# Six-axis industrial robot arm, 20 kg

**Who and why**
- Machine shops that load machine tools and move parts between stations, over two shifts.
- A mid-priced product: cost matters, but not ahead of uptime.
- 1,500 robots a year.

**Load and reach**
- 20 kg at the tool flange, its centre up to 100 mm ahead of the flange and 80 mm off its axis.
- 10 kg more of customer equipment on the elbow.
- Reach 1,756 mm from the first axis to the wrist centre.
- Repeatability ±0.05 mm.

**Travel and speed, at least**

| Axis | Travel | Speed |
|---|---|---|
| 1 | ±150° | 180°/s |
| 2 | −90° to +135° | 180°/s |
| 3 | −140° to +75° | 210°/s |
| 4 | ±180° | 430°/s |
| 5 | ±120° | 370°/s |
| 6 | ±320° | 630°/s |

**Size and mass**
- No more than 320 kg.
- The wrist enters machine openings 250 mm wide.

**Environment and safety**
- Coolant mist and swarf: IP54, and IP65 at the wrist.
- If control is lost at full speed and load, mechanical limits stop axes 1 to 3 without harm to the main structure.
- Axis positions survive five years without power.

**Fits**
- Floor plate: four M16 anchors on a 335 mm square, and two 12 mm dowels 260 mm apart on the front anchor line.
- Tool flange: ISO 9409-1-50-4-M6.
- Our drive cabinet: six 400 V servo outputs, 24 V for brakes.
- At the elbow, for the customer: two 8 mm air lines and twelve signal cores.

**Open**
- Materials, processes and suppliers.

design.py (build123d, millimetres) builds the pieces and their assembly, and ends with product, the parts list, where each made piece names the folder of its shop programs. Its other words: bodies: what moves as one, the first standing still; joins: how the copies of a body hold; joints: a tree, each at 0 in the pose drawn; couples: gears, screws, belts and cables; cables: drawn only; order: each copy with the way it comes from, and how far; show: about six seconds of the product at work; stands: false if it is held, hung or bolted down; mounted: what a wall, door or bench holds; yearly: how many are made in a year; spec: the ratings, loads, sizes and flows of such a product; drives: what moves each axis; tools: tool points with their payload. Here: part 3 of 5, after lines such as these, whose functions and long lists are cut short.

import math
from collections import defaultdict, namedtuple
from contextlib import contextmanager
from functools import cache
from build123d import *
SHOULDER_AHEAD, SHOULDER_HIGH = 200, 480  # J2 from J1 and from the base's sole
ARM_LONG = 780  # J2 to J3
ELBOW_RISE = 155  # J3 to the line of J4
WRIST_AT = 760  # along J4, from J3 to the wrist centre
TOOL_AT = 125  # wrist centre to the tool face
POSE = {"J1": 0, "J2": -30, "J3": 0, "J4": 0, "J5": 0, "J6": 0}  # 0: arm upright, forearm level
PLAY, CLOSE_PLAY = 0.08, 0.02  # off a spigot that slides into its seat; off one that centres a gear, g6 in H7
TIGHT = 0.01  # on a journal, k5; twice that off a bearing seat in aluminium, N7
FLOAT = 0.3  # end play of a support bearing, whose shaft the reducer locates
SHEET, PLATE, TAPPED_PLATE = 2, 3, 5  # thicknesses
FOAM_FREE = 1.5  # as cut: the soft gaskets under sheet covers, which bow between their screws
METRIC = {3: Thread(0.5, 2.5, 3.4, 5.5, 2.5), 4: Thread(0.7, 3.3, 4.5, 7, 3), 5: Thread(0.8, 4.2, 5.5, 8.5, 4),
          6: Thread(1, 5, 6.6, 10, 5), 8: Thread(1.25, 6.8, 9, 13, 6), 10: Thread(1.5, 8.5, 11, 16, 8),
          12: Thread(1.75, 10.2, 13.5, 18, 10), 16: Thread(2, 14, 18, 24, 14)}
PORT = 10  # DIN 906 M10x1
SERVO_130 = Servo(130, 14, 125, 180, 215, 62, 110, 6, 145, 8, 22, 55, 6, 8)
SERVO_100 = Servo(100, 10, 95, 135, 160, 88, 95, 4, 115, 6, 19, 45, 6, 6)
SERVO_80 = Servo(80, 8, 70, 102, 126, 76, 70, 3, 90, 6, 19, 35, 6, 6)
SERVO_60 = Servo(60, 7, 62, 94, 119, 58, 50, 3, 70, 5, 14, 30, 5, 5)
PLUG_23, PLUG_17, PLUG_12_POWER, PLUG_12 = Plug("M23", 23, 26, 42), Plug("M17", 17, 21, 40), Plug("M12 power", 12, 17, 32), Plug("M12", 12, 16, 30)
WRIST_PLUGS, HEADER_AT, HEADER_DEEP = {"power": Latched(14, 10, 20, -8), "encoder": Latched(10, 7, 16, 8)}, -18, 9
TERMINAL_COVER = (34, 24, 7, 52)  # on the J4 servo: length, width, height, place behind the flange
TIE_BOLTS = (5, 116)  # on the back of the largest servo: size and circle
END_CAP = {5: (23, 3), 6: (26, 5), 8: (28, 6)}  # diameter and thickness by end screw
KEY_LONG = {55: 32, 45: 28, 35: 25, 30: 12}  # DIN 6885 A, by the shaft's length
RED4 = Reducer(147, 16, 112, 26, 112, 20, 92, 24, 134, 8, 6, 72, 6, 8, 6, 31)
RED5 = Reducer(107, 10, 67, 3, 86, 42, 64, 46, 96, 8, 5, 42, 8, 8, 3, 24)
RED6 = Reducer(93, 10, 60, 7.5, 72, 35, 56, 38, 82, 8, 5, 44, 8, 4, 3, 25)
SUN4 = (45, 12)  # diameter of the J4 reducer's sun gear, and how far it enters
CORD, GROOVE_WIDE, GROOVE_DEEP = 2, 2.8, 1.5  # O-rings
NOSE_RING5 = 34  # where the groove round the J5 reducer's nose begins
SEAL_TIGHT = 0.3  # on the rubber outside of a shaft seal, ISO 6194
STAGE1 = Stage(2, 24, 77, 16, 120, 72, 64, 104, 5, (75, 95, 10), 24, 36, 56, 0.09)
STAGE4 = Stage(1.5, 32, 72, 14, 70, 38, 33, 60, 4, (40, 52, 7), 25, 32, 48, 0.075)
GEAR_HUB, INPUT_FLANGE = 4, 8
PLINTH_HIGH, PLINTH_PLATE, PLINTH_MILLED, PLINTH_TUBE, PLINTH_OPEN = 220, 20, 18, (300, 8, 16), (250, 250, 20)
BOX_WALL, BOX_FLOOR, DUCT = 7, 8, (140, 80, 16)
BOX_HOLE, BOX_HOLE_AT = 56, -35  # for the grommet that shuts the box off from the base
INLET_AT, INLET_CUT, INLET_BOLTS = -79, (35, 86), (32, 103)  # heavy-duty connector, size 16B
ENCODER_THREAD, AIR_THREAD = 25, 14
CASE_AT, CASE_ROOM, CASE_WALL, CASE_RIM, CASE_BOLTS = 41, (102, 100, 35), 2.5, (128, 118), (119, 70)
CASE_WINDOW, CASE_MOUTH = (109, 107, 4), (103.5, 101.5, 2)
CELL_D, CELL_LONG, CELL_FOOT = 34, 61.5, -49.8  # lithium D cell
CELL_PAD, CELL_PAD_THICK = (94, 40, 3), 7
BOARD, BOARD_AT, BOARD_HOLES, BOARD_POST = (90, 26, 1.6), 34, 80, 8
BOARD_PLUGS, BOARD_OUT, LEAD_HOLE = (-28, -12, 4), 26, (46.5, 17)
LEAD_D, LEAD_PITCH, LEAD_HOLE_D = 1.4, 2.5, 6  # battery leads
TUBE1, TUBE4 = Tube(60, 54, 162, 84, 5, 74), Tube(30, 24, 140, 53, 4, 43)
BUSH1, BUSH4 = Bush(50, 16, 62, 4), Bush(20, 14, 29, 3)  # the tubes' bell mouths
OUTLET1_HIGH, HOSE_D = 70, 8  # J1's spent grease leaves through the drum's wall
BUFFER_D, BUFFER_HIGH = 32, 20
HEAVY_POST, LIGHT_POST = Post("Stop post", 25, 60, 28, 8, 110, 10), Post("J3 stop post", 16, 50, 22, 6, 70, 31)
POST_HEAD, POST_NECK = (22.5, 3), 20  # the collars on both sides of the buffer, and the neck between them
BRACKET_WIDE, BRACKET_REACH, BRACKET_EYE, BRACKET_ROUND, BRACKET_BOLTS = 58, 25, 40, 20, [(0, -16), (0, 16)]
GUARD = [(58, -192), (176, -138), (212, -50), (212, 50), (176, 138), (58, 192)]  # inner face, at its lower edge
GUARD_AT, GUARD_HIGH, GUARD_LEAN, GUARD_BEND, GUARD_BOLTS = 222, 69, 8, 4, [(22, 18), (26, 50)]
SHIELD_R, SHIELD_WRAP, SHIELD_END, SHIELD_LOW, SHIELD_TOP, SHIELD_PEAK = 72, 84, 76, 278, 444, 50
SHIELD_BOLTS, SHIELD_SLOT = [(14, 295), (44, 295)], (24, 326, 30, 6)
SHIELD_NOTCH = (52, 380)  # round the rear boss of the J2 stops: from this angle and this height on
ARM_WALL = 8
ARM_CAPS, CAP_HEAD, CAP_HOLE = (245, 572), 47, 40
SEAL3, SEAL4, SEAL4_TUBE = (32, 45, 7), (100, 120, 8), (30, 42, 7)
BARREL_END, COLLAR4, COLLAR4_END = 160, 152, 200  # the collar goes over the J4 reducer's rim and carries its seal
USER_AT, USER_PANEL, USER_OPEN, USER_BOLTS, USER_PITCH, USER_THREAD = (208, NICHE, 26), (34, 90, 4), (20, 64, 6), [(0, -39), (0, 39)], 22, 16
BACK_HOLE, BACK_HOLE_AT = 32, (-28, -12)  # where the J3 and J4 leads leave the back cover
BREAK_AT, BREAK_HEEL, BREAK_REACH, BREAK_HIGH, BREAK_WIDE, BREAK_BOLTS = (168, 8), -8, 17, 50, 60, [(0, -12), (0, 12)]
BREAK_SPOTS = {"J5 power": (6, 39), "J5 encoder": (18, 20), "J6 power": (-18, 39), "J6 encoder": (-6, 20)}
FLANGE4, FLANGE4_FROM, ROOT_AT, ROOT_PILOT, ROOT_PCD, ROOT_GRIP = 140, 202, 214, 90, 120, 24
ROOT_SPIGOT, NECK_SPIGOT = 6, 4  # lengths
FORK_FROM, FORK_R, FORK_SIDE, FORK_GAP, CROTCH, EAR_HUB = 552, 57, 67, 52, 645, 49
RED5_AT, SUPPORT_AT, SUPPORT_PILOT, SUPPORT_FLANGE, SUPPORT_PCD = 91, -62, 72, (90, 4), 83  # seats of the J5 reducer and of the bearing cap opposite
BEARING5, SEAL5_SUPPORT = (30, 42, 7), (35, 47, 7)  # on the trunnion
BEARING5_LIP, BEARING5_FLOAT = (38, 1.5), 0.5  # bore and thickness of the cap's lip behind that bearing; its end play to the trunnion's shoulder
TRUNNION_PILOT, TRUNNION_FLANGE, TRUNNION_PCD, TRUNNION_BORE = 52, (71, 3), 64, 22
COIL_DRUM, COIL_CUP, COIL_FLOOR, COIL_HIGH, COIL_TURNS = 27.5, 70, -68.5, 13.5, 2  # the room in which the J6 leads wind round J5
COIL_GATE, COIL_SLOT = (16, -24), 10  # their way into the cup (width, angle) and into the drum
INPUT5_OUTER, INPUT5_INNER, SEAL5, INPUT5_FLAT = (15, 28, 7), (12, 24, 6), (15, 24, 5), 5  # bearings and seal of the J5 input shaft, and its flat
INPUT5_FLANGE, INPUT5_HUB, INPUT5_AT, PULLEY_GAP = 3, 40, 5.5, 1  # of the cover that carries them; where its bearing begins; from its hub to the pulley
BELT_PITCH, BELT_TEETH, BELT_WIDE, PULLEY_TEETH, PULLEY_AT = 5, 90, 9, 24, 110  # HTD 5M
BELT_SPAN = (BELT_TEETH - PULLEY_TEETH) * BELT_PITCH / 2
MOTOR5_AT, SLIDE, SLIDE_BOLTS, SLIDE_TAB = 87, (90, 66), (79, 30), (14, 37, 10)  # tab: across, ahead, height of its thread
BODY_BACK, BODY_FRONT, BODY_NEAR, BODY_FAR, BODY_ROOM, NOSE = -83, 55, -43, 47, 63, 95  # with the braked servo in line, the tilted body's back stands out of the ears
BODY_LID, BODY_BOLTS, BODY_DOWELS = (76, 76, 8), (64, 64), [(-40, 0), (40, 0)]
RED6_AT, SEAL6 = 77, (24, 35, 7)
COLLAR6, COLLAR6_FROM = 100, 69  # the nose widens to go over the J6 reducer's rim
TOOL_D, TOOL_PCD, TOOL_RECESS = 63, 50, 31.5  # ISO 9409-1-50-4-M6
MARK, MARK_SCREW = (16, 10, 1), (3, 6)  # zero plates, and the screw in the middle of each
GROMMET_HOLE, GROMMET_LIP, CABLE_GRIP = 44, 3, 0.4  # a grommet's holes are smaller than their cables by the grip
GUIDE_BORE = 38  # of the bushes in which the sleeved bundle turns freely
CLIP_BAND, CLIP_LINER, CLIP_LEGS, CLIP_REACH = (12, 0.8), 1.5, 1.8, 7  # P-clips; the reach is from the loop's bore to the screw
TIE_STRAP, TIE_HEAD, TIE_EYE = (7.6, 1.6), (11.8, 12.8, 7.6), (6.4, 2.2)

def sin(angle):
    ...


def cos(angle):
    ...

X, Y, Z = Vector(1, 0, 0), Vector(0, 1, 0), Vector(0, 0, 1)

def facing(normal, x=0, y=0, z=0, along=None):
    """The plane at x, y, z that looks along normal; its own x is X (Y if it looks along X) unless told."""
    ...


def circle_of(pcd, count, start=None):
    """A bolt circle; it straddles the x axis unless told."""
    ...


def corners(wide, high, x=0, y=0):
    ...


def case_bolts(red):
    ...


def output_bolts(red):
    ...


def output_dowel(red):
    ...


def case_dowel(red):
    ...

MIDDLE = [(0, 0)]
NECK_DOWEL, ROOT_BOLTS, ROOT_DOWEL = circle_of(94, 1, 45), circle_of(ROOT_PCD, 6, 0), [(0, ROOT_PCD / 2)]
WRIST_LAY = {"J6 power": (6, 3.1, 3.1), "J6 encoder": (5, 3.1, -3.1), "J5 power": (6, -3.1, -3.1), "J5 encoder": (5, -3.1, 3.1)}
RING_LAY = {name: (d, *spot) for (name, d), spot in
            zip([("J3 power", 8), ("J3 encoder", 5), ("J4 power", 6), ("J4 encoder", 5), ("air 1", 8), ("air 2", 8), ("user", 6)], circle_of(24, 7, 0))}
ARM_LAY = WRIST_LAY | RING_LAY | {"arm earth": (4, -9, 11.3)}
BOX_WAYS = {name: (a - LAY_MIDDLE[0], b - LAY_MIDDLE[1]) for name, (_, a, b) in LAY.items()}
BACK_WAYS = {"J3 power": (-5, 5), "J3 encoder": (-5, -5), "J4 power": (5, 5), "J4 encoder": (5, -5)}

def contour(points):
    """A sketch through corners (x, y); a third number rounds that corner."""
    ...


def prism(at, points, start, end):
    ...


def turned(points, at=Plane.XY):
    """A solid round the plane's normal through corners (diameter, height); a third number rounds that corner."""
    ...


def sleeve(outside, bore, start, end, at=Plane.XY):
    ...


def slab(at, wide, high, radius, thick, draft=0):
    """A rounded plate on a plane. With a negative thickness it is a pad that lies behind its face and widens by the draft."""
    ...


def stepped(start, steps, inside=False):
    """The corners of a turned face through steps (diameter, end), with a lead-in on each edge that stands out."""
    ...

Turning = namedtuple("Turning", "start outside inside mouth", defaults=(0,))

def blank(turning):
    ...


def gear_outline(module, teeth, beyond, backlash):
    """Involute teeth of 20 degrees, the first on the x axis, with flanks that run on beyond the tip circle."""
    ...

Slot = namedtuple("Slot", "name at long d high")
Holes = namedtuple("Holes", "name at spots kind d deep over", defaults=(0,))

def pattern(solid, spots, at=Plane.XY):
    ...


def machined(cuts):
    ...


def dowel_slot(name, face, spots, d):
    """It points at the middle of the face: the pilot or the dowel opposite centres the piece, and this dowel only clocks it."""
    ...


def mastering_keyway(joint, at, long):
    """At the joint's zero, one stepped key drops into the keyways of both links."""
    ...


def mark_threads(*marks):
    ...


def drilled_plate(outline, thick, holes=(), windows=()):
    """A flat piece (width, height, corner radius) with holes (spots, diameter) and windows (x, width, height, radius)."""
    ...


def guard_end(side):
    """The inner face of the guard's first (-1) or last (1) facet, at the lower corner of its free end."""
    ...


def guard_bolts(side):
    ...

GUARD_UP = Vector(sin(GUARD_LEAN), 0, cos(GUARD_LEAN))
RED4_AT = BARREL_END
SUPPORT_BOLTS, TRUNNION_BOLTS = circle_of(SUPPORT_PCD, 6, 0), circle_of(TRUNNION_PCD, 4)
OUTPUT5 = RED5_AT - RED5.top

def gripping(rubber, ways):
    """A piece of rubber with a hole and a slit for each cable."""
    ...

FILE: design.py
def make_battery_gasket():
    return drilled_plate((*CASE_RIM, 6), FOAM_FREE, [(corners(*CASE_BOLTS), METRIC[4].clear)], [(0, *CASE_WINDOW)])


def make_battery_cover_gasket():
    return drilled_plate((*CASE_RIM, 6), FOAM_FREE, [(corners(*CASE_BOLTS), METRIC[4].clear)], [(0, *CASE_MOUTH)])


def make_battery_pad():
    """Foam that presses on the cells"""
    return drilled_plate(CELL_PAD, CELL_PAD_THICK)


MARK_LINE = (14, 0.3, 0.3)


def make_zero_plate():
    with BuildPart() as plate:
        add(slab(Plane.XY, MARK[0], MARK[1], 1, MARK[2]))
        with Locations((0, 0, MARK[2] - MARK_LINE[2] / 2)):
            Box(*MARK_LINE, mode=Mode.SUBTRACT)
        Hole(METRIC[MARK_SCREW[0]].clear / 2)
    return plate.part


# ================================================================ bent pieces
def guard_line():
    """The plane square to the guard's bends, and the corners of its inner face there."""
    plane = Plane((0, 0, GUARD_AT), x_dir=Y.cross(GUARD_UP), z_dir=GUARD_UP)
    return plane, [(x * cos(GUARD_LEAN), y) for x, y in GUARD]


def make_turret_guard():
    plane, inner = guard_line()
    runs = [(Vector(b) - Vector(a)).normalized().cross(Z) for a, b in zip(inner, inner[1:])]
    outward = [runs[0], *((a + b) / (1 + a.dot(b)) for a, b in zip(runs, runs[1:])), runs[-1]]
    outer = [tuple(Vector(p) + n * SHEET)[:2] for p, n in zip(inner, outward)]
    strip = [inner[0], *[(*p, GUARD_BEND) for p in inner[1:-1]], inner[-1], outer[-1], *[(*p, GUARD_BEND + SHEET) for p in outer[-2:0:-1]], outer[0]]
    with BuildPart() as guard:
        add(prism(plane, strip, -20, 150))
        add(slab(facing(Z, z=GUARD_AT), 600, 600, 1, GUARD_HIGH), mode=Mode.INTERSECT)
        add([hole for end in (-1, 1) for hole in pattern(sleeve(METRIC[5].clear, 0, -1, 5), guard_bolts(end), guard_end(end))], mode=Mode.SUBTRACT)
    return guard.part


def shield_edge():
    """The shield's upper edge: (length along the middle of the sheet, height); the roll begins at length 0."""
    return [(-math.radians(SHIELD_WRAP) * (SHIELD_R + SHEET / 2), SHIELD_TOP), (-SHIELD_PEAK, SHIELD_TOP), (SHIELD_END, SHIELD_LOW + 12)]


def make_cable_shield():
    _, (peak, top), (end, low) = shield_edge()
    knee, turn = top + (low - top) * -peak / (end - peak), math.degrees(-peak / (SHIELD_R + SHEET / 2))
    radial = [Plane(Rot(0, 0, -90 - turn * k / 4) * Plane.XZ.location) for k in range(6)]
    with BuildPart() as slope:
        loft([plane * contour([(r, knee + (top - knee) * k / 4 + z) for r, z in corners(20, 150, SHIELD_R, 75)]) for k, plane in enumerate(radial)])
    with BuildPart() as shield:
        revolve(radial[0] * contour(corners(SHEET, top - SHIELD_LOW, SHIELD_R + SHEET / 2, (top + SHIELD_LOW) / 2)), axis=-Axis.Z, revolution_arc=SHIELD_WRAP)
        add(slope.part, mode=Mode.SUBTRACT)
        add(prism(Plane(Rot(0, 0, -90 - SHIELD_NOTCH[0])), [(0, 0), (0, -100), (100, -100), (100, 0)], SHIELD_NOTCH[1], top + 1), mode=Mode.SUBTRACT)
        with BuildSketch(Plane.XZ.offset(SHIELD_R)):
            add(contour([(0, SHIELD_LOW), (end, SHIELD_LOW), (end, low), (0, knee)]))
            with Locations(*SHIELD_BOLTS):
                Circle(METRIC[5].clear / 2, mode=Mode.SUBTRACT)
            with Locations(SHIELD_SLOT[:2]):
                SlotOverall(*SHIELD_SLOT[2:], mode=Mode.SUBTRACT)
        extrude(amount=SHEET)
    return shield.part


def angle_bar(heel, toe, high, y0, y1):
    """Plate bent up at x = toe (its outer face), with an inner radius of one thickness."""
    return prism(Plane.XZ, [(heel, 0), (toe, 0, 2 * PLATE), (toe, high), (toe - PLATE, high), (toe - PLATE, PLATE, PLATE), (heel, PLATE)], -y1, -y0)


BRACKET_HEEL, BRACKET_HIGH = -10, BRACKET_EYE + BRACKET_WIDE / 2


def make_harness_bracket():
    with BuildPart() as bracket:
        add(angle_bar(BRACKET_HEEL, BRACKET_REACH, BRACKET_HIGH, -BRACKET_WIDE / 2, BRACKET_WIDE / 2))
        fillet(bracket.edges().filter_by(Axis.X).group_by(Axis.Z)[-1], BRACKET_ROUND)
        add(pattern(sleeve(METRIC[6].clear, 0, -1, 5), BRACKET_BOLTS), mode=Mode.SUBTRACT)
        add(sleeve(GROMMET_HOLE, 0, -5, 1, facing(X, BRACKET_REACH, 0, BRACKET_EYE)), mode=Mode.SUBTRACT)
    return bracket.part


BREAK_JIG = [Holes("sockets", facing(X, BREAK_REACH), list(BREAK_SPOTS.values()), "fine", PLUG_12.thread, PLATE + 2)]


def make_plug_plate():
    with BuildPart() as plate:
        add(angle_bar(BREAK_HEEL, BREAK_REACH, BREAK_HIGH, -BREAK_WIDE / 2, BREAK_WIDE / 2))
        fillet(plate.edges().filter_by(Axis.X).group_by(Axis.Z)[-1], 2 * PLATE)
        add([*pattern(sleeve(METRIC[5].clear, 0, -1, 5), BREAK_BOLTS), *machined(BREAK_JIG)], mode=Mode.SUBTRACT)
    return plate.part


TAB_WIDE, TAB_HIGH, TAB_ROOT = 10, 16, 28.5
SLIDE_JIG = [Holes("tension bolt", facing(Y, SLIDE_TAB[0], SLIDE_TAB[1], SLIDE_TAB[2]), MIDDLE, "tap", 4, 5)]


def slide_blank():
    """The J5 motor plate without its tab"""
    with BuildPart() as plate:
        with BuildSketch():
            RectangleRounded(*SLIDE, 6)
            Circle(SERVO_60.pilot / 2 + 0.15, mode=Mode.SUBTRACT)
            with Locations(*circle_of(SERVO_60.pcd, 4)):
                Circle(METRIC[SERVO_60.screw].clear / 2, mode=Mode.SUBTRACT)
            with Locations(*corners(*SLIDE_BOLTS)):
                SlotOverall(9, METRIC[4].clear, rotation=90, mode=Mode.SUBTRACT)
            with Locations((SLIDE_TAB[0], TAB_ROOT + 10)):
                Rectangle(TAB_WIDE + 5, 20, mode=Mode.SUBTRACT)
        extrude(amount=PLATE)
    return plate.part


def make_j5_motor_plate():
    with BuildPart() as plate:
        add(slide_blank())
        add(Pos(SLIDE_TAB[0], 0) * Rot(0, 0, 90) * angle_bar(TAB_ROOT, SLIDE_TAB[1], TAB_HIGH, -TAB_WIDE / 2, TAB_WIDE / 2))
        add(machined(SLIDE_JIG), mode=Mode.SUBTRACT)
    return plate.part


# ================================================================ turned pieces
def collar(servo):
    """Where a hub stops on a servo's shaft."""
    return servo.boss + 1


def keyway_top(servo):
    return servo.shaft / 2 + servo.key / 2 - 0.2  # DIN 6885


def keyway(servo, start, end):
    return prism(Plane.XY, [(0, -servo.key / 2), (keyway_top(servo), -servo.key / 2), (keyway_top(servo), servo.key / 2), (0, servo.key / 2)], start, end)


def pinion_turning(stage, servo):
    return Turning(collar(servo), [(stage.neck, stage.end - stage.wide - 4), (stage.module * (stage.small + 2), stage.end)], [(servo.shaft, stage.end)])


def gear_turning(stage):
    bore, _, wide = stage.bearing
    return Turning(-3, [(stage.spigot - PLAY / 2, 0), (stage.hub, GEAR_HUB), (stage.module * (stage.large + 2), GEAR_HUB + stage.wide),
                        (bore + 5, stage.journal), (bore + TIGHT, stage.journal + wide)], [(stage.bore, stage.journal + wide)])


def tooth_gaps(module, teeth, start, end, backlash=0.04):
    with BuildPart() as gaps:
        with BuildSketch(Plane.XY.offset(start)):
            Circle(module * (teeth + 6) / 2)
            add(gear_outline(module, teeth, 0.1, backlash), mode=Mode.SUBTRACT)
        extrude(amount=end - start)
    return gaps.part


def make_pinion(stage, servo):
    with BuildPart() as pinion:
        add(blank(pinion_turning(stage, servo)))
        add([tooth_gaps(stage.module, stage.small, 0, stage.end + 1, stage.backlash), keyway(servo, 0, stage.end + 1)], mode=Mode.SUBTRACT)
    return pinion.part


def gear_cuts(stage):
    face, spots, thread = facing(Z, z=GEAR_HUB + stage.wide), circle_of(stage.pcd, 6), METRIC[stage.screw]
    return [Holes("bolt holes", face, spots, "drill", thread.clear, GEAR_HUB + stage.wide + 1), Holes("counterbores", face, spots, "sink", 2 * stage.screw, stage.screw + 2)]


def make_centre_gear(stage):
    with BuildPart() as gear:
        add(blank(gear_turning(stage)))
        add([tooth_gaps(stage.module, stage.large, 0, stage.journal, stage.backlash), *machined(gear_cuts(stage))], mode=Mode.SUBTRACT)
    return gear.part


def make_j1_pinion():
    return make_pinion(STAGE1, SERVO_130)


def make_j4_pinion():
    return make_pinion(STAGE4, SERVO_80)


def make_j1_centre_gear():
    return make_centre_gear(STAGE1)


def make_j4_centre_gear():
    return make_centre_gear(STAGE4)


def turned_piece(turning, cuts):
    with BuildPart() as piece:
        add(blank(turning))
        add(machined(cuts), mode=Mode.SUBTRACT)
    return piece.part


def tube_turning(tube):
    return Turning(-tube.thick, [(tube.flange, 0), (tube.d - PLAY, tube.long)], [(tube.bore, tube.long)])


def tube_cuts(tube):
    return [Holes("flange screws", facing(-Z, z=-tube.thick), circle_of(tube.pcd, 4), "drill", METRIC[4].clear, tube.thick + 1)]


def make_j1_cable_tube():
    return turned_piece(tube_turning(TUBE1), tube_cuts(TUBE1))


def make_j4_cable_tube():
    return turned_piece(tube_turning(TUBE4), tube_cuts(TUBE4))


OUTPUT4, FLANGE4_END, FLANGE4_GRIP = RED4_AT + RED4.top, ROOT_AT + ROOT_SPIGOT, 16
FLANGE4_TURNING = Turning(OUTPUT4 - 3, [(SEAL4[0], FLANGE4_FROM), (FLANGE4, ROOT_AT), (ROOT_PILOT - PLAY, FLANGE4_END)],
                          [(RED4.out, OUTPUT4), (TUBE4.d, FLANGE4_END - GROOVE_DEEP), (TUBE4.d + 2 * GROOVE_WIDE, FLANGE4_END)])
FLANGE4_CUTS = [
    Holes("output bolts", facing(Z, z=FLANGE4_END), output_bolts(RED4), "drill", METRIC[RED4.oscrew].clear, FLANGE4_END - OUTPUT4 + 1),
    Holes("counterbores", facing(Z, z=FLANGE4_END), output_bolts(RED4), "sink", METRIC[RED4.oscrew].head + 1, FLANGE4_END - OUTPUT4 - FLANGE4_GRIP),
    Holes("tube screws", facing(Z, z=FLANGE4_END), circle_of(TUBE4.pcd, 4), "tap", 4, 10),
    Holes("forearm bolts", facing(Z, z=ROOT_AT), ROOT_BOLTS, "tap", 8, 15),
    Holes("forearm dowel", facing(Z, z=ROOT_AT), ROOT_DOWEL, "ream", 6, 7),
    Holes("output dowel", facing(-Z, z=OUTPUT4), output_dowel(RED4), "ream", RED4.dowel, RED4.dowel + 1),
    mastering_keyway("J4", facing(X, FLANGE4 / 2, 0, (FLANGE4_FROM + ROOT_AT) / 2, Z), 14),
]


def make_j4_output_flange():
    return turned_piece(FLANGE4_TURNING, FLANGE4_CUTS)


COLLAR4_SEAT, COLLAR4_GRIP = RED4_AT + RED4.thick, 12
COLLAR4_MARK, COLLAR4_PORT = facing(-Y, 0, 1 - COLLAR4 / 2, COLLAR4_END - 9, Z), facing(Y, 0, COLLAR4 / 2 - 0.5, COLLAR4_SEAT + 9)
COLLAR4_TURNING = Turning(RED4_AT + 0.5, [(COLLAR4, COLLAR4_END)],
                          [(RED4.flange + 0.4, COLLAR4_SEAT), (RED4.nose + 2 * GROOVE_WIDE, COLLAR4_SEAT + GROOVE_DEEP), (RED4.nose, COLLAR4_END - SEAL4[2] - 1), (SEAL4[1], COLLAR4_END)])
COLLAR4_CUTS = [
    Holes("case bolts", facing(Z, z=COLLAR4_END), case_bolts(RED4), "drill", METRIC[RED4.screw].clear, COLLAR4_END - COLLAR4_SEAT + 1),
    Holes("counterbores", facing(Z, z=COLLAR4_END), case_bolts(RED4), "sink", METRIC[RED4.screw].head + 1, COLLAR4_END - COLLAR4_SEAT - COLLAR4_GRIP),
    dowel_slot("case dowel", facing(-Z, z=COLLAR4_SEAT), case_dowel(RED4), RED4.dowel),
    mastering_keyway("J4", facing(X, COLLAR4 / 2, 0, COLLAR4_END - 6, Z), 14),
    Slot("seat of the zero plate", COLLAR4_MARK, 14, 12, 2),
]
COLLAR4_JIG = [Holes("J4 grease outlet", COLLAR4_PORT, MIDDLE, "fine", PORT, 10, 1), Holes("its passage", COLLAR4_PORT, MIDDLE, "drill", 5, 21), *mark_threads(COLLAR4_MARK)]


def make_j4_collar():
    """Ends the barrel. The case bolts draw it on to the J4 reducer, and dowels clock it to the elbow housing through the reducer's rim"""
    return turned_piece(COLLAR4_TURNING, COLLAR4_CUTS + COLLAR4_JIG)


DRUM_FROM = BODY_NEAR - COIL_FLOOR
DRUM_END = DRUM_FROM + COIL_HIGH
TRUNNION_SHOULDER = DRUM_FROM - BEARING5_LIP[1] - BEARING5[2] - BEARING5_FLOAT
TRUNNION_TURNING = Turning(-4, [(TRUNNION_PILOT - CLOSE_PLAY, 0), TRUNNION_FLANGE, (SEAL5_SUPPORT[0], TRUNNION_SHOULDER), (BEARING5[0] - TIGHT, DRUM_FROM), (COIL_DRUM, DRUM_END)],
                           [(TRUNNION_BORE, DRUM_END)])
TRUNNION_CUTS = [Holes("flange screws", facing(-Z), TRUNNION_BOLTS, "drill", METRIC[4].clear, TRUNNION_FLANGE[1] + 1),
                 Slot("way into the drum", facing(Z, (COIL_DRUM + TRUNNION_BORE) / 4, 0, DRUM_FROM + 0.5), 8, COIL_SLOT, COIL_HIGH)]


def make_j5_trunnion():
    """Turns with the tilting body, in a lip seal and a bearing; its end is the drum on which the J6 leads wind"""
    return turned_piece(TRUNNION_TURNING, TRUNNION_CUTS)


SUPPORT_FROM, CUP_FROM = FORK_GAP + SUPPORT_AT, SUPPORT_AT - COIL_FLOOR
CUP_END, BEARING5_AT = CUP_FROM + COIL_HIGH, CUP_FROM - BEARING5_LIP[1] - BEARING5[2]
SUPPORT_TURNING = Turning(SUPPORT_FROM, [(SUPPORT_PILOT - PLAY, 0), SUPPORT_FLANGE, (COIL_CUP + 4, CUP_END)],
                          [(SEAL5_SUPPORT[1], SUPPORT_FROM + SEAL5_SUPPORT[2]), (BEARING5[1] - 2 * TIGHT, BEARING5_AT + BEARING5[2]), (BEARING5_LIP[0], CUP_FROM), (COIL_CUP, CUP_END)])
GATE_WAY = Vector(cos(COIL_GATE[1]), sin(COIL_GATE[1]))
SUPPORT_CUTS = [Holes("flange screws", facing(Z, z=SUPPORT_FLANGE[1]), SUPPORT_BOLTS, "drill", METRIC[3].clear, SUPPORT_FLANGE[1] + 1),
                Slot("way into the cup", Plane(GATE_WAY * (COIL_CUP / 2 + 1) + Z * CUP_FROM, GATE_WAY, Z), 8, COIL_GATE[0], COIL_HIGH + 0.5)]


def make_j5_bearing_cap():
    """Holds the seal, with its lip toward the wet side, and behind it the bearing, shut in between the cap's lip and the trunnion's shoulder;
    its cup keeps the coil of the J6 leads in"""
    return turned_piece(SUPPORT_TURNING, SUPPORT_CUTS)


INPUT5_TOP = PULLEY_AT - RED5_AT - PULLEY_GAP
INPUT5_TURNING = Turning(0, [(RED5.flange, INPUT5_FLANGE), (RED5.pilot + 16, INPUT5_AT + 3), (INPUT5_HUB, INPUT5_TOP)],
                         [(RED5.pilot, RED5.back + 1), (INPUT5_OUTER[1], INPUT5_AT + INPUT5_OUTER[2]), (SEAL5[1], INPUT5_TOP)])
INPUT5_CUTS = [Holes("case bolts", facing(-Z), case_bolts(RED5), "drill", METRIC[RED5.screw].clear, INPUT5_FLANGE + 1)]


def make_j5_input_cover():
    """Sits on the J5 reducer's rear pilot and shuts its grease in; its bearing takes the pull of the belt"""
    return turned_piece(INPUT5_TURNING, INPUT5_CUTS)


SEAL6_AT, COLLAR6_END = BODY_FRONT + 12, RED6_AT + RED6.thick
ADAPTER_TURNING = Turning(BODY_FRONT, [(NOSE, COLLAR6_FROM), (COLLAR6, COLLAR6_END)],
                          [(SERVO_60.pilot, BODY_FRONT + 4), (SEAL6[1], SEAL6_AT), (28, RED6_AT - RED6.back - 0.5), (RED6.pilot, RED6_AT), (RED6.flange + 0.4, COLLAR6_END)])
ADAPTER_CUTS = [Holes("case bolts", facing(-Z, z=BODY_FRONT), case_bolts(RED6), "drill", METRIC[RED6.screw].clear, RED6_AT - BODY_FRONT + 1),
                Holes("motor screws", facing(-Z, z=BODY_FRONT), circle_of(SERVO_60.pcd, 4), "tap", SERVO_60.screw, 11),
                Holes("centring dowel", facing(-Z, z=BODY_FRONT), BODY_DOWELS[:1], "ream", 4, 5),
                dowel_slot("clocking dowel", facing(-Z, z=BODY_FRONT), BODY_DOWELS[1:], 4),
                mastering_keyway("J5 and J6", facing(Y, 0, COLLAR6 / 2, (COLLAR6_FROM + COLLAR6_END) / 2, Z), COLLAR6_END - COLLAR6_FROM + 2)]


def make_j6_adapter():
    return turned_piece(ADAPTER_TURNING, ADAPTER_CUTS)


OUTPUT6, TOOL_FACE, TOOL_SINK = RED6_AT + RED6.top, facing(Z, z=TOOL_AT), 4.5
TOOL_TURNING = Turning(OUTPUT6 - 2, [(TOOL_D, TOOL_AT)], [(RED6.out, OUTPUT6), (0, TOOL_AT - 6), (TOOL_RECESS, TOOL_AT)])
TOOL_CUTS = [Holes("output bolts", TOOL_FACE, output_bolts(RED6), "drill", METRIC[RED6.oscrew].clear, TOOL_AT - OUTPUT6 + 1),
             Holes("counterbores", TOOL_FACE, output_bolts(RED6), "sink", 8, TOOL_SINK),
             Holes("tool threads", TOOL_FACE, circle_of(TOOL_PCD, 4), "tap", 6, 12),
             Holes("tool pin", TOOL_FACE, [(TOOL_PCD / 2, 0)], "ream", 6, 6),
             Holes("output dowel", facing(-Z, z=OUTPUT6), output_dowel(RED6), "ream", RED6.dowel, RED6.dowel + 1),
             mastering_keyway("J6", facing(Y, 0, TOOL_D / 2, TOOL_AT - 6, Z), 14)]


def make_tool_flange():
    return turned_piece(TOOL_TURNING, TOOL_CUTS)


def post_turning(post):
    long = BUFFER_HIGH + post.free + post.deep
    return Turning(0, [(POST_HEAD[0], BUFFER_HIGH + POST_HEAD[1]), (post.d - PLAY, long)], [(0, long)])


def post_cuts(post):
    """The screw's hole is drilled half from each end."""
    long, screw = post_turning(post).outside[-1][1], METRIC[post.screw]
    return [Holes("counterbore", facing(-Z), MIDDLE, "sink", screw.head + 1, post.sink),
            *[Holes("screw hole", end, MIDDLE, "drill", screw.clear, long / 2 + 1) for end in (facing(Z, z=long), facing(-Z))]]


POST_GROOVE = (POST_NECK, POST_HEAD[1], BUFFER_HIGH)


def make_post(post):
    """Stands in a deep socket and takes the lug's blow; in a crash at speed its free length bends before the casting yields, and it is changed"""
    with BuildPart() as piece:
        add(turned_piece(post_turning(post), post_cuts(post)))
        add(sleeve(BUFFER_D, *POST_GROOVE), mode=Mode.SUBTRACT)
    return piece.part


def make_stop_post():
    return make_post(HEAVY_POST)


def make_j3_stop_post():
    return make_post(LIGHT_POST)


# ================================================================ moulded pieces
BUFFER_STEP = BUFFER_HIGH - POST_HEAD[1]


def make_stop_buffer():
    bore, recess = POST_NECK - 0.7, POST_HEAD[0] + 0.2
    return turned([(bore, 0), (BUFFER_D, 0), (BUFFER_D, BUFFER_HIGH, 1), (recess, BUFFER_HIGH), (recess, BUFFER_STEP), (bore, BUFFER_STEP)])


CAP_TOP, CAP_LONG = 2.5, 12


def make_arm_cap():
    grip, barb = CAP_HOLE + 0.4, CAP_HOLE + 1.6  # the barb springs out behind the arm's wall
    return turned([(0, 0), (grip - 5.6, 0), (grip - 5, -CAP_LONG), (grip - 2, -CAP_LONG), (barb, -ARM_WALL), (grip, 0.8 - ARM_WALL), (grip, 0),
                   (CAP_HEAD, 0), (CAP_HEAD, CAP_TOP, 2), (0, CAP_TOP)])


def grommet_blank(hole, wall):
    lip, end = hole + round(hole / 6), wall / 2 + GROMMET_LIP
    return turned([(0, -end), (lip, -end, 1.5), (lip, -wall / 2), (hole + 2 * CABLE_GRIP, -wall / 2), (hole + 2 * CABLE_GRIP, wall / 2), (lip, wall / 2), (lip, end, 1.5), (0, end)])


def make_grommet(hole, wall, ways):
    """Shuts a hole in a wall, and grips each cable by itself"""
    return gripping(grommet_blank(hole, wall), ways)


def make_harness_grommet():
    return make_grommet(GROMMET_HOLE, PLATE, ARM_LAY)


def make_elbow_grommet():
    return make_grommet(GROMMET_HOLE, PLATE, WRIST_LAY | RING_LAY)


def make_back_grommet():
    return make_grommet(BACK_HOLE, PLATE, BACK_WAYS)


def make_box_grommet():
    return make_grommet(BOX_HOLE, BOX_FLOOR, BOX_WAYS)


def bush_turning(bush, tube):
    return Turning(-bush.mouth, [(bush.lip, 0), (tube.bore + 0.09, bush.long)], [(bush.bore, bush.long)], bush.mouth)


def make_j1_tube_bush():
    """The harness slides round its bell mouth when J1 turns"""
    return blank(bush_turning(BUSH1, TUBE1))


def make_j4_tube_bush():
    """Keeps the wrist's leads off the turning mouth of the J4 tube"""
    return blank(bush_turning(BUSH4, TUBE4))


CELL_PITCH = CELL_D + 0.1
BOARD_SPOTS = [(-BOARD_HOLES / 2, BOARD_AT), (BOARD_HOLES / 2, BOARD_AT)]


def case_room():
    """The inside of the battery case, round the cells' end rib and the board's posts"""
    floor = facing(-Z, z=-CASE_ROOM[2])
    with BuildPart() as room:
        add(slab(floor, *CASE_ROOM[:2], 1.2, -CASE_ROOM[2] - CASE_WALL - 1, 1))
        add(slab(facing(Z, 0, CELL_FOOT + CELL_LONG + 1.3, 16 - CASE_ROOM[2]), CASE_ROOM[0] - 20, 1.5, 0.5, -17, 1), mode=Mode.SUBTRACT)
        post = turned([(0, 0), (2.2, 0), (2.35, BOARD_POST), (6, BOARD_POST), (6.3, -1), (0, -1)])
        add(pattern(post, BOARD_SPOTS, facing(Z, z=-CASE_ROOM[2])), mode=Mode.SUBTRACT)
        add(turned([(0, -CASE_WALL), (LEAD_HOLE_D, -CASE_WALL), (LEAD_HOLE_D + 0.2, 1), (0, 1)], facing(Z, *LEAD_HOLE, -CASE_ROOM[2])))
    return room.part


def make_battery_case():
    with BuildPart() as case:
        add(drilled_plate((*CASE_RIM, 6), CASE_WALL, [(corners(*CASE_BOLTS), METRIC[4].clear)]))
        add(slab(facing(-Z, z=-CASE_ROOM[2] - CASE_WALL), CASE_ROOM[0] + 2 * CASE_WALL, CASE_ROOM[1] + 2 * CASE_WALL, 1.2 + CASE_WALL, -CASE_ROOM[2] - CASE_WALL, 1))
        add(case_room(), mode=Mode.SUBTRACT)
    return case.part


def make_battery_board():
    with BuildPart() as board:
        with BuildSketch():
            Rectangle(*BOARD[:2])
            with Locations(*[(x, 0) for x, _ in BOARD_SPOTS]):
                Circle(1.6, mode=Mode.SUBTRACT)
        extrude(amount=BOARD[2])
    return board.part


# ================================================================ bought servos: z = 0 on the flange face, shaft along z, sockets toward x
def motor_plugs(servo):
    """Type and socket of the power plug and of the encoder plug, on a servo that stands in the open."""
    power = {SERVO_130: PLUG_23, SERVO_100: PLUG_17, SERVO_80: PLUG_12_POWER}[servo]
    return [(power, facing(X, servo.side / 2 + (12 if servo is SERVO_130 else 1), 0, -(servo.stator + servo.brake) / 2, Z)),
            (PLUG_12, facing(X, servo.side / 2 - 2, 0, 13 - servo.end, Z))]


def header_floor(plug):
    return facing(X, HEADER_AT, plug.aside, -SERVO_60.end - plug.high / 2 - 1)


def header(plug):
    """The shroud that takes a latched plug, with the ramp that its latch rides over."""
    wall = plug.high / 2 + 1
    with BuildPart() as shroud:
        add(prism(Plane.XY, corners(plug.wide + 2, 2 * wall), -3, HEADER_DEEP))
        add(prism(Plane.YZ, [(-wall, HEADER_DEEP), (-wall - 1, HEADER_DEEP - 2), (-wall - 1, HEADER_DEEP - 3), (-wall, HEADER_DEEP - 3)], -1.5, 1.5))
        add(slab(Plane.XY, plug.wide + 0.1, plug.high + 0.1, 0.5, HEADER_DEEP), mode=Mode.SUBTRACT)
    return header_floor(plug).location * shroud.part


def fluted(servo, side, start, end):
    """A length of a servo's body, hollowed at the corners for the flange screws."""
    flute = servo.pcd / 2 * cos(45) - METRIC[servo.screw].head / 2 - 1.5
    with BuildPart() as body:
        with BuildSketch(Plane.XY.offset(-end)):
            Rectangle(side, side)
            with Locations(*corners(2 * flute + 40, 2 * flute + 40)):
                RectangleRounded(40, 40, servo.screw + 2, mode=Mode.SUBTRACT)
        extrude(amount=end - start)
    return body.part


def socket(plug, at, neck):
    return turned([(0, -neck), (plug.d, -neck), (plug.d, 0), (plug.thread, 0), (plug.thread, plug.thread / 2), (0, plug.thread / 2)], at)


@cache
def make_stator(servo):
    with BuildPart() as stator:
        add([slab(Plane.XY, servo.side, servo.side, servo.side / 10, -servo.plate), sleeve(servo.pilot - CLOSE_PLAY, 0, 0, servo.boss), fluted(servo, servo.side, servo.plate, servo.stator)])
        chamfer(stator.faces().sort_by(Axis.Z)[-1].edges(), 0.5)
        add([*pattern(sleeve(METRIC[servo.screw].clear, 0, -servo.plate - 1, 1), circle_of(servo.pcd, 4)),
             sleeve(0.55 * servo.side + 1, 0, 6 - servo.stator, -servo.plate - 6), sleeve(servo.shaft + 6.1, 0, -servo.stator, servo.boss)], mode=Mode.SUBTRACT)
        if servo is SERVO_80:
            long, wide, high, behind = TERMINAL_COVER
            add(slab(facing(X, servo.side / 2, 0, -behind, Z), long, wide, 3, high))
    return stator.part


def brake_disc(servo):
    """Diameter and middle of the brake's disc."""
    return 0.5 * servo.side, -(servo.stator + servo.brake) / 2


@cache
def make_brake(servo):
    d, z = brake_disc(servo)
    with BuildPart() as brake:
        add(fluted(servo, servo.side - 1, servo.stator, servo.brake))
        if servo is not SERVO_60:
            add(socket(*motor_plugs(servo)[0], 16))
        if servo is SERVO_130:
            size, pcd = TIE_BOLTS
            head = sleeve(METRIC[size].head, 0, 0, size) - prism(Plane.XY, circle_of(METRIC[size].key / cos(30), 6), size / 2, size)
            add(pattern(head, circle_of(pcd, 4), facing(-Z, z=-servo.brake)))
        add([sleeve(servo.shaft + 6.1, 0, -servo.brake, 0), sleeve(d + 1, 0, z - 2.3, z + 2.3)], mode=Mode.SUBTRACT)
    return brake.part


@cache
def make_encoder(servo):
    back = Plane.XY.offset(-servo.end)
    with BuildPart() as encoder:
        if servo is SERVO_130:
            add(slab(back.offset(2), servo.cap, servo.cap, 14, servo.end - servo.brake - 2))
            fillet(encoder.faces().sort_by(Axis.Z)[0].edges(), 3)
            add([slab(back, servo.cap - 18, servo.cap - 18, 6, 2), slab(Plane.XY.offset(-servo.brake), servo.cap + 30, servo.cap + 30, 32, -6)])  # lid and foot
        else:
            add(fluted(servo, servo.cap, servo.brake, servo.end))
            if servo is SERVO_100:  # eight-sided
                add(prism(back, circle_of(1.6 * servo.cap, 4, 0), 0, servo.end), mode=Mode.INTERSECT)
            chamfer(encoder.faces().sort_by(Axis.Z)[0].edges(), 1.5)
        if servo is SERVO_60:
            add([header(plug) for plug in WRIST_PLUGS.values()])
        else:
            plug, at = motor_plugs(servo)[1]
            add(socket(plug, at, at.origin.X - servo.cap / 2 + 2))
        add(sleeve(servo.shaft + 18, 0, -servo.brake - 12, -servo.brake), mode=Mode.SUBTRACT)
    return encoder.part


def key_size(servo):
    """Length and middle of the shaft's key."""
    long = KEY_LONG[servo.reach]
    return long, servo.reach - 0.8 - long / 2


def shaft_end(servo):
    """The key seat and the thread for the end screw."""
    long, middle = key_size(servo)
    seat = slab(facing(X, servo.shaft / 2 - servo.key / 2 - 0.5, 0, middle), servo.key, long, servo.key / 2 - 0.01, servo.key)
    return [seat, sleeve(servo.tip, 0, servo.reach - 2.5 * servo.tip, servo.reach)]

@cache
def make_rotor(servo):
    (disc, z), journal, drum, code = brake_disc(servo), servo.shaft + 6, 0.55 * servo.side, servo.shaft + 16
    with BuildPart() as rotor:
        add(turned([(0, -servo.brake - 8), (code, -servo.brake - 8), (code, -servo.brake - 6), (journal, -servo.brake - 6),  # code disc
                    (journal, z - 2), (disc, z - 2), (disc, z + 2), (journal, z + 2),  # brake disc
                    (journal, 6.2 - servo.stator), (drum, 6.2 - servo.stator), (drum, -servo.plate - 6.2), (journal, -servo.plate - 6.2),  # magnets
                    (journal, collar(servo)), (servo.shaft, collar(servo)), (servo.shaft, servo.reach - 0.5), (servo.shaft - 1, servo.reach), (0, servo.reach)]))
        add(shaft_end(servo), mode=Mode.SUBTRACT)
    return rotor.part


def make_key(servo):
    with BuildPart() as key:
        with BuildSketch():
            SlotOverall(key_size(servo)[0], servo.key)
        extrude(amount=servo.key)
        chamfer(key.edges().filter_by(Axis.Z, reverse=True), 0.3)
    return key.part


def outlet(plug):
    """Where the cable leaves an angled plug."""
    return Vector(0.6 * plug.d, 0, plug.long - plug.d / 2)


@cache
def make_plug(plug):
    with BuildPart() as body:
        add(turned([(0, 0), (plug.d, 0), (plug.d, 0.4 * plug.long), (0.9 * plug.d, 0.42 * plug.long), (0.9 * plug.d, plug.long, plug.d / 4), (0, plug.long)]))
        add(sleeve(0.76 * plug.d, 0, 0, outlet(plug).X, facing(X, z=outlet(plug).Z)))
        add(sleeve(plug.thread, 0, 0, plug.thread / 2 + 1), mode=Mode.SUBTRACT)
    return body.part


def make_latched_plug(plug):
    side, hook = -plug.high / 2, HEADER_DEEP - 3.1
    latch = [(side, plug.long), (side - 3.3, plug.long), (side - 3.3, hook - 2), (side - 2.2, hook - 2), (side - 1.4, hook - 0.6), (side - 1.4, hook),
             (side - 2.1, hook), (side - 2.1, plug.long - 2), (side, plug.long - 2)]
    with BuildPart() as body:
        add([slab(Plane.XY, plug.wide, plug.high, 0.5, plug.long), prism(Plane.YZ, latch, -2, 2)])
    return body.part


SOCKET_BACK = 8


def make_plate_socket(plug):
    """Screwed through the plug plate; the plug goes on the end of the same thread."""
    with BuildPart() as body:
        add([turned([*shank(plug.thread, PLATE + plug.thread / 2), (plug.d - 3, 0), (plug.d - 3, SOCKET_BACK, 1), (0, SOCKET_BACK)]), hexagon(plug.d, 0, 3)])
    return body.part


# ================================================================ bought reducers
def groove(bore, face, way=-1):
    return sleeve(bore + 2 * GROOVE_WIDE - 0.4, bore - 0.4, face, face + way * GROOVE_DEEP)


def rings_of(red):
    """Bores of the O-rings on a reducer's case and output. The output's lies between the greased bore and the bolts;
    on the closed J5 unit it lies outside the bolts, and keeps water from their holes."""
    return red.pilot + 1, red.out - 8 if red is RED5 else red.opcd - red.oscrew - 11


def pin_ring(red):
    return red.out - 10, 3 - red.back, red.top - 2 * red.oscrew - 3


@cache
def make_reducer_case(red):
    bore, start, end = pin_ring(red)
    play = CLOSE_PLAY if red in (RED5, RED6) else PLAY
    outside = stepped(-red.back, [(red.pilot - play, 0), (red.flange, red.thick), (red.nose - PLAY, red.front)])
    with BuildPart() as case:
        add(turned([*outside, (red.out + 0.1, red.front), (red.out + 0.1, end), (bore, end), (bore, start), (red.out + 0.2, start), (red.out + 0.2, -red.back)]))
        add(pattern(sleeve(red.screw + 0.5 if red.screw > 3 else 3.4, 0, 0, red.thick), case_bolts(red)), mode=Mode.SUBTRACT)
        add(groove(rings_of(red)[0], 0, 1), mode=Mode.SUBTRACT)
        if red is RED4:
            add(pattern(sleeve(red.dowel, 0, 0, red.thick), case_dowel(red)), mode=Mode.SUBTRACT)
        if red is RED5:
            add(sleeve(red.nose, red.nose - 2 * GROOVE_DEEP, NOSE_RING5, NOSE_RING5 + GROOVE_WIDE), mode=Mode.SUBTRACT)
    return case.part


@cache
def make_reducer_output(red):
    bore, start, end = pin_ring(red)
    with BuildPart() as output:
        add(turned([(red.bore, -red.back), (red.out, -red.back), (red.out, start - 0.1), (bore - 0.2, start - 0.1), (bore - 0.2, end + 0.1), (red.out - PLAY, end + 0.1),
                    (red.out - PLAY, red.top - 0.5), (red.out - 1, red.top), (red.bore, red.top)]))
        add([*pattern(sleeve(red.oscrew, 0, red.top - 2 * red.oscrew, red.top), output_bolts(red)),
             *pattern(sleeve(red.dowel, 0, red.top - red.dowel - 1, red.top), output_dowel(red))], mode=Mode.SUBTRACT)
        add(groove(rings_of(red)[1], red.top), mode=Mode.SUBTRACT)
        if red is RED4:
            add(sleeve(SUN4[0], 0, -red.back, SUN4[1] + 1 - red.back), mode=Mode.SUBTRACT)
    return output.part


def make_hollow_input(red, stage):
    """The sun gear's sleeve, with the flange for the centre gear."""
    face = -red.back - 2 - INPUT_FLANGE
    sun, end = (SUN4[0], SUN4[1] - red.back) if red is RED4 else (red.bore, red.top - 6)
    with BuildPart() as shaft:
        add(turned([(stage.spigot, face), (stage.hub, face), (stage.hub, face + INPUT_FLANGE), (sun + 6, face + INPUT_FLANGE), (sun + 6, -red.back - 0.2),
                    (sun - 0.2, -red.back - 0.2), (sun - 0.2, end), (stage.bore, end), (stage.bore, face + 4), (stage.spigot, face + 4)]))
        add(pattern(sleeve(stage.screw, 0, face, face + INPUT_FLANGE), circle_of(stage.pcd, 6)), mode=Mode.SUBTRACT)
    return shaft.part


INPUT_WEB = 9  # from the shaft's end to the seat of an input gear's screw


def make_input_gear(servo, hub, module, teeth, end):
    """The pinion that is sold with a solid reducer, bored and keyed for its servo."""
    neck = module * (teeth - 2.5) - 1
    with BuildPart() as gear:
        add(blank(Turning(collar(servo), [(hub, servo.reach + INPUT_WEB + 3), (neck, end - 14), (module * (teeth + 2), end)],
                          [(servo.shaft, servo.reach + 1), (METRIC[servo.tip].clear, servo.reach + INPUT_WEB), (METRIC[servo.tip].head + 1, end)])))
        add([tooth_gaps(module, teeth, end - 15, end + 1), keyway(servo, 0, servo.reach)], mode=Mode.SUBTRACT)
    return gear.part


def flatted(start, end):
    """The end of the J5 input shaft that takes the pulley."""
    return sleeve(INPUT5_INNER[0], 0, start, end) - prism(Plane.XY, corners(10, 20, INPUT5_FLAT + 5), start, end)


def make_j5_wave_generator():
    """On its shaft, between two bearings; along z from the J5 motor's flange face, like the motor's own shaft."""
    (small, _, wide), large, cam = INPUT5_INNER, INPUT5_OUTER[0], RED5.bore - 0.2
    start, outer, pulley, end = OUTPUT5 + FLOAT - MOTOR5_AT, RED5_AT + INPUT5_AT - MOTOR5_AT, PULLEY_AT - MOTOR5_AT, SERVO_60.reach
    steps = [(small + TIGHT, start + wide), (small + 3, start + wide + 1), (cam, outer - 1), (large + 3, outer), (large + TIGHT, pulley)]
    with BuildPart() as shaft:
        add([blank(Turning(start, steps, [(0, pulley)])), flatted(pulley, end)])
        add(sleeve(SERVO_60.tip, 0, end - 2.5 * SERVO_60.tip, end), mode=Mode.SUBTRACT)
    return shaft.part


HUB60_END = SERVO_60.reach + 0.5


def make_j6_wave_generator():
    with BuildPart() as hub:
        add(blank(Turning(collar(SERVO_60), [(SEAL6[0], 16), (RED6.bore - 0.2, HUB60_END)], [(SERVO_60.shaft, HUB60_END)])))
        add(keyway(SERVO_60, 0, HUB60_END), mode=Mode.SUBTRACT)
    return hub.part


PULLEY_R, BELT_LAND, BELT_BACK = PULLEY_TEETH * BELT_PITCH / (2 * math.pi), 0.57, 1.17


def pulley_rim():
    face, tip = BELT_WIDE + 2, PULLEY_R - BELT_LAND
    with BuildPart() as pulley:
        with BuildSketch(Plane.XY.offset(1)):
            Circle(tip)
            with PolarLocations(tip, PULLEY_TEETH, 180 / PULLEY_TEETH):
                RectangleRounded(4.3, 3.5, 1.5, mode=Mode.SUBTRACT)
        extrude(amount=face)
        add([sleeve(42, 0, 0, 1), sleeve(42, 0, face + 1, face + 2)])
        add(sleeve(END_CAP[SERVO_60.tip][0] + 1.5, 0, MOTOR5_AT + HUB60_END - PULLEY_AT, 30), mode=Mode.SUBTRACT)
    return pulley.part


def make_motor_pulley():
    hub = PULLEY_AT - MOTOR5_AT - collar(SERVO_60)
    with BuildPart() as pulley:
        add([pulley_rim(), sleeve(22, 0, -hub, 0)])
        add([sleeve(SERVO_60.shaft, 0, -hub, 30), keyway(SERVO_60, -hub, 30)], mode=Mode.SUBTRACT)
    return pulley.part


def make_reducer_pulley():
    with BuildPart() as pulley:
        add(pulley_rim())
        add(flatted(0, 30), mode=Mode.SUBTRACT)
    return pulley.part


def make_timing_belt():
    def spot(s, out):
        way, s = (1, s) if s < BELT_TEETH * BELT_PITCH / 2 else (-1, s - BELT_TEETH * BELT_PITCH / 2)
        turn = max(s - BELT_SPAN, 0) / PULLEY_R
        return way * (PULLEY_R + out) * math.cos(turn), BELT_SPAN / 2 + way * (min(s, BELT_SPAN) - BELT_SPAN / 2 + (PULLEY_R + out) * math.sin(turn)), 0

    tooth = [(-1.7, 0), (-1.2, 1.4), (-0.5, 1.95), (0.5, 1.95), (1.2, 1.4), (1.7, 0)]
    inside = Wire.make_polygon([spot((k + 0.5) * BELT_PITCH + s, -BELT_LAND - deep) for k in range(BELT_TEETH) for s, deep in tooth])
    with BuildSketch() as back:
        with Locations((0, BELT_SPAN / 2)):
            SlotCenterToCenter(BELT_SPAN, 2 * (PULLEY_R + BELT_BACK), rotation=90)
    with BuildPart() as belt:
        extrude(Face(back.wire(), [inside]), amount=BELT_WIDE, dir=Z)
    return belt.part


# ================================================================ standard parts
def hexagon(across, start, end):
    return prism(Plane.XY, circle_of(across / cos(30), 6, 0), start, end)


def shank(d, long):
    return [(0, -long), (0.8 * d, -long), (d, 0.1 * d - long), (d, 0)]


@cache
def make_cap_screw(d, long):
    head = METRIC[d].head
    with BuildPart() as screw:
        add(turned([*shank(d, long), (head, 0), (head, 0.9 * d), (0.9 * head, d), (0, d)]))
        add(hexagon(METRIC[d].key, 0.45 * d, d), mode=Mode.SUBTRACT)
    return screw.part


@cache
def make_button_screw(d, long):
    head = (1.9 if d < 6 else 1.75) * d
    with BuildPart() as screw:
        add(turned([*shank(d, long), (head, 0), (head, 0.08 * d), (0.8 * head, 0.4 * d, 0.5 * d), (0.8 * d, 0.55 * d), (0, 0.55 * d)]))
        add(hexagon(0.6 * d, 0.2 * d, d), mode=Mode.SUBTRACT)
    return screw.part


def make_tension_bolt():
    with BuildPart() as bolt:
        add([turned([*shank(4, 30), (0, 0)]), hexagon(7, 0, 2.8)])
    return bolt.part


@cache
def make_board_screw():
    with BuildPart() as screw:
        add(turned([(0, -6.5), (0.6, -6.5), (2.9, -4.2), (2.9, 0), (5.5, 0), (5.5, 1.4), (3.6, 2.4), (0, 2.4)]))
        add([prism(Plane.XY, corners(*size), 1.1, 3) for size in ((3, 0.7), (0.7, 3))], mode=Mode.SUBTRACT)
    return screw.part


@cache
def make_nut(d, across, high):
    with BuildPart() as nut:
        add(hexagon(across, 0, high))
        Hole(d / 2)
    return nut.part


@cache
def make_washer(bore, outside, thick):
    return sleeve(outside, bore, 0, thick)


@cache
def make_dowel(d):
    return turned([(0, 0), (0.8 * d, 0), (d, 0.1 * d), (d, 1.9 * d), (0.8 * d, 2 * d), (0, 2 * d)])


@cache
def make_o_ring(bore):
    with BuildPart() as ring:
        Torus((bore + CORD) / 2, CORD / 2)
    return ring.part


def make_lip_seal(shaft, outside, wide):
    """The lips are drawn as they lie on the shaft, and the garter spring is left out"""
    high = outside + SEAL_TIGHT - shaft
    shape = [(0.93, 0), (1, 0.1), (1, 0.9), (0.93, 1), (0.74, 1), (0.72, 0.3), (0.36, 0.3), (0.4, 0.9), (0.25, 0.95), (0, 0.72), (0.18, 0.28), (0, 0.08), (0.2, 0)]
    return turned([(shaft + a * high, b * wide) for a, b in shape])


def make_inner_ring(bore, outside, wide):
    ring, balls = bore + 0.3 * (outside - bore), bore + 0.75 * (outside - bore)
    return turned([(bore, 0), (ring, 0), (ring, 0.25 * wide), (balls, 0.25 * wide), (balls, 0.75 * wide), (ring, 0.75 * wide), (ring, wide), (bore, wide)])


def make_outer_ring(bore, outside, wide):
    ring, race, low, high = bore + 0.62 * (outside - bore), bore + 0.75 * (outside - bore) + 0.1, 0.25 * wide - 0.05, 0.75 * wide + 0.05
    return turned([(outside, 0), (ring, 0), (ring, low), (race, low), (race, high), (ring, high), (ring, wide), (outside, wide)])


@cache
def make_grease_plug():
    with BuildPart() as plug:
        add(turned([*shank(PORT, 8), (0, 0)]))
        add(hexagon(5, -4, 0), mode=Mode.SUBTRACT)
    return plug.part


@cache
def make_lifting_eye():
    with BuildPart() as eye:
        add(turned([*shank(16, 27), (35, 0), (35, 5), (8, 12), (0, 12)]))
        with Locations(Plane.XZ.shift_origin((0, 0, 30.5))):
            Torus(24.5, 7)
    return eye.part


def make_lead_grommet():
    lip, neck, top = LEAD_HOLE_D + 2.6, LEAD_HOLE_D + 0.4, CASE_WALL + 1.5
    with BuildPart() as grommet:
        add(turned([(0, -1.5), (lip, -1.5, 0.8), (lip, 0), (neck, 0), (neck, CASE_WALL), (lip, CASE_WALL), (lip, top, 0.8), (4.2, top), (4.2, -0.5), (0, -0.5)]))
        with GridLocations(LEAD_PITCH, 0, 2, 1):
            Hole((LEAD_D - CABLE_GRIP) / 2)
    return grommet.part


def make_guide_bush():
    """Split, so that it goes round the bundle and springs into its hole; its flange lies on z = 0."""
    neck, barb, end = GROMMET_HOLE - 0.2, GROMMET_HOLE + 1, -PLATE - 4
    with BuildPart() as bush:
        add(turned([(GUIDE_BORE, 3, 2.5), (GROMMET_HOLE + 6, 3, 1), (GROMMET_HOLE + 6, 0), (neck, 0), (neck, -PLATE - 0.2), (barb, -PLATE - 0.2), (neck - 1, end), (GUIDE_BORE, end, 2)]))
        add(prism(Plane.XY, corners(GROMMET_HOLE, 4, GROMMET_HOLE / 2), end, 3), mode=Mode.SUBTRACT)
    return bush.part


def tie_eye(bundle):
    """How far the back of a cable tie's screw eye lies behind the middle of its bundle, and how far aside."""
    return (bundle + TIE_STRAP[1] + TIE_HEAD[0]) / 2, bundle / 2 + TIE_HEAD[2] + TIE_EYE[0]


def make_cable_tie(bundle):
    """Round a bundle along y; the back of its screw eye looks toward -x."""
    r, (wide, thick), (hole, eye), (back, reach) = bundle / 2, TIE_STRAP, TIE_EYE, tie_eye(bundle)
    with BuildPart() as tie:
        with Locations((-r - thick / 2, 0, -r - TIE_HEAD[2] / 2)):
            Box(*TIE_HEAD)
        with BuildSketch(Plane.XZ):
            for size, mode in ((r + thick, Mode.ADD), (r, Mode.SUBTRACT)):
                Circle(size, mode=mode)
                Rectangle(size, size, align=Align.MAX, mode=mode)
        extrude(amount=wide / 2, both=True)
        with BuildSketch(facing(X, -back, 0, -reach)):
            Circle(hole)
            Rectangle(1.4 * hole, hole + 1, align=(Align.CENTER, Align.MIN))
            Circle(hole / 2, mode=Mode.SUBTRACT)
        extrude(amount=eye)
    return tie.part


def clip_middle(d):
    """How high a P-clip holds the middle of its leads, which run along y; its screw stands toward x."""
    return d / 2 + CLIP_LINER + CLIP_BAND[1]


def make_clip_band(d):
    (wide, thick), middle, screw = CLIP_BAND, clip_middle(d), d / 2 + CLIP_REACH
    loop, knee, upper, end = middle - thick / 2, 1.5 + thick / 2, CLIP_LEGS - thick / 2, screw + wide / 2
    fall = math.degrees(math.asin((middle - upper - knee) / (loop + knee)))
    with BuildPart() as band:
        with BuildLine(Plane.XZ) as path:
            Line((end, thick / 2), (0, thick / 2))
            CenterArc((0, middle), loop, -90, -270 - fall)
            CenterArc(((loop + knee) * cos(fall), upper + knee), knee, 180 - fall, 90 + fall)
            Line(((loop + knee) * cos(fall), upper), (end, upper))
        with BuildSketch(facing(-X, end, 0, thick / 2)):
            Rectangle(wide, thick)
        sweep(path=path.line)
        with Locations((screw, 0)):
            Cylinder(2.65, 10, mode=Mode.SUBTRACT)
        fillet(band.edges().filter_by(Axis.Z).group_by(Axis.X)[-1], 0.4 * wide)
    return band.part


def make_clip_liner(d):
    wide, thick = CLIP_BAND
    with BuildPart() as liner:
        with BuildSketch(Plane.YZ) as channel:  # it grips the band's edges
            with Locations((0, CLIP_LINER / 2)):
                Rectangle(wide + 2.4, CLIP_LINER + 2 * thick)
            with Locations((0, thick / 2)):
                Rectangle(wide + 0.1, thick + 0.1, mode=Mode.SUBTRACT)
            with Locations((0, -0.5)):
                Rectangle(wide - 4, 1.2, mode=Mode.SUBTRACT)
        extrude(amount=0.4 * d)
        revolve(channel.sketch, axis=Axis((0, 0, clip_middle(d)), Y), revolution_arc=280)
        split(bisect_by=Plane.XY)
    return liner.part


FITTING_BACK, NIPPLE_LONG = 14, 18


def make_hose_fitting():
    with BuildPart() as fitting:
        add(turned([*shank(PORT, 7), (14, 0), (14, NIPPLE_LONG, 1), (0, NIPPLE_LONG)]))
        add([hexagon(5, -8, 4), sleeve(HOSE_D, 0, 4, NIPPLE_LONG)], mode=Mode.SUBTRACT)
    return fitting.part


@cache
def make_air_fitting():
    with BuildPart() as fitting:
        add([turned([*shank(AIR_THREAD, FITTING_BACK), (AIR_THREAD, 15), (11, 15), (11, 17), (AIR_THREAD, 17), (AIR_THREAD, 19), (0, 19)]), hexagon(17, 0, 5)])
        add([sleeve(6, 0, -20, 20), sleeve(8, 0, 5, 20)], mode=Mode.SUBTRACT)
    return fitting.part


def make_round_inlet(d):
    with BuildPart() as body:
        add([turned([*shank(d, FITTING_BACK), (d + 4, 0), (d + 4, 22, 2), (0, 22)]), hexagon(d + 6, 0, 4)])
        add(sleeve(d - 1, d - 4, 12, 23), mode=Mode.SUBTRACT)
    return body.part


def make_user_socket():
    """The harness plugs on to its back."""
    with BuildPart() as body:
        add([make_round_inlet(USER_THREAD), sleeve(PLUG_12.thread, 0, -FITTING_BACK - PLUG_12.thread / 2, -FITTING_BACK)])
    return body.part


INLET_FLANGE, INLET_BACK = 4, 10


def make_inlet_housing():
    with BuildPart() as housing:
        add([drilled_plate((43, 113, 4), INLET_FLANGE, [(corners(*INLET_BOLTS), METRIC[4].clear)]), slab(Plane.XY, 41, 92, 5, 27)])
        for end in (-1, 1):  # locking levers
            cheeks = [prism(Plane.YZ, [(end * 24, 9, 3), (end * 40, 8, 3), (end * 47, 37, 3), (end * 34, 37, 3)], x, x + 2) for x in (-22, 20)]
            add([*cheeks, sleeve(7, 0, -21, 21, facing(X, 0, end * 42, 33))])
        add(slab(Plane.XY.offset(-1), 34, 78, 2, 29), mode=Mode.SUBTRACT)
    return housing.part


def make_inlet_insert():
    with BuildPart() as insert:
        add(slab(Plane.XY.offset(-INLET_BACK), 34, 78, 2, 26))
        for y in (28, 12):  # two modules of three 40 A and four 10 A contacts
            with Locations((0, y + 3, 20)), GridLocations(10, 0, 3, 1):
                Cylinder(2, 9)
            with Locations((0, y - 4, 20)), GridLocations(7, 0, 4, 1):
                Cylinder(0.8, 9)
        with Locations((0, -17, 20)), GridLocations(6.5, 7.5, 5, 4):  # a double module of twenty 16 A contacts
            Cylinder(1.25, 9)
    return insert.part


LUG_END = Vector(19, 0, 3)


def make_earth_lug():
    with BuildPart() as lug:
        add([sleeve(14, 0, 0, 1), prism(Plane.XY, corners(16, 5, 8), 0, 1), sleeve(5.6, 0, 13, LUG_END.X, facing(X, z=LUG_END.Z))])
        Hole(4.2)
    return lug.part


def make_cell():
    return turned([(0, 0), (CELL_D, 0, 1), (CELL_D, CELL_LONG, 1), (0, CELL_LONG)])


BASE = Pos(0, 0, PLINTH_HIGH)
TURRET = BASE * Rot(0, 0, POSE["J1"])
SHOULDER = TURRET * Pos(-SHOULDER_AHEAD, 0, SHOULDER_HIGH) * Rot(0, -POSE["J2"], 0)
ARM = SHOULDER * facing(Y, along=Z).location
ELBOW = SHOULDER * Pos(0, 0, ARM_LONG) * Rot(0, -POSE["J3"], 0) * facing(-X, along=Z).location
FORE = ELBOW * Pos(ELBOW_RISE, 0, 0) * Rot(0, 0, POSE["J4"])
WRIST = FORE * Pos(0, 0, WRIST_AT) * Rot(0, -POSE["J5"], 0)
TOOL = WRIST * Rot(0, 0, POSE["J6"])
OVER = Rot(180, 0, 0)


def up(z):
    return Pos(0, 0, z)


def on(frame, plane):
    return frame * plane.location


def point(frame, *xyz):
    return (frame * Pos(*xyz)).position


def heading(frame, *xyz):
    return (point(frame, *xyz) - frame.position).normalized()


def listed(vector):
    return [round(v, 6) for v in vector]
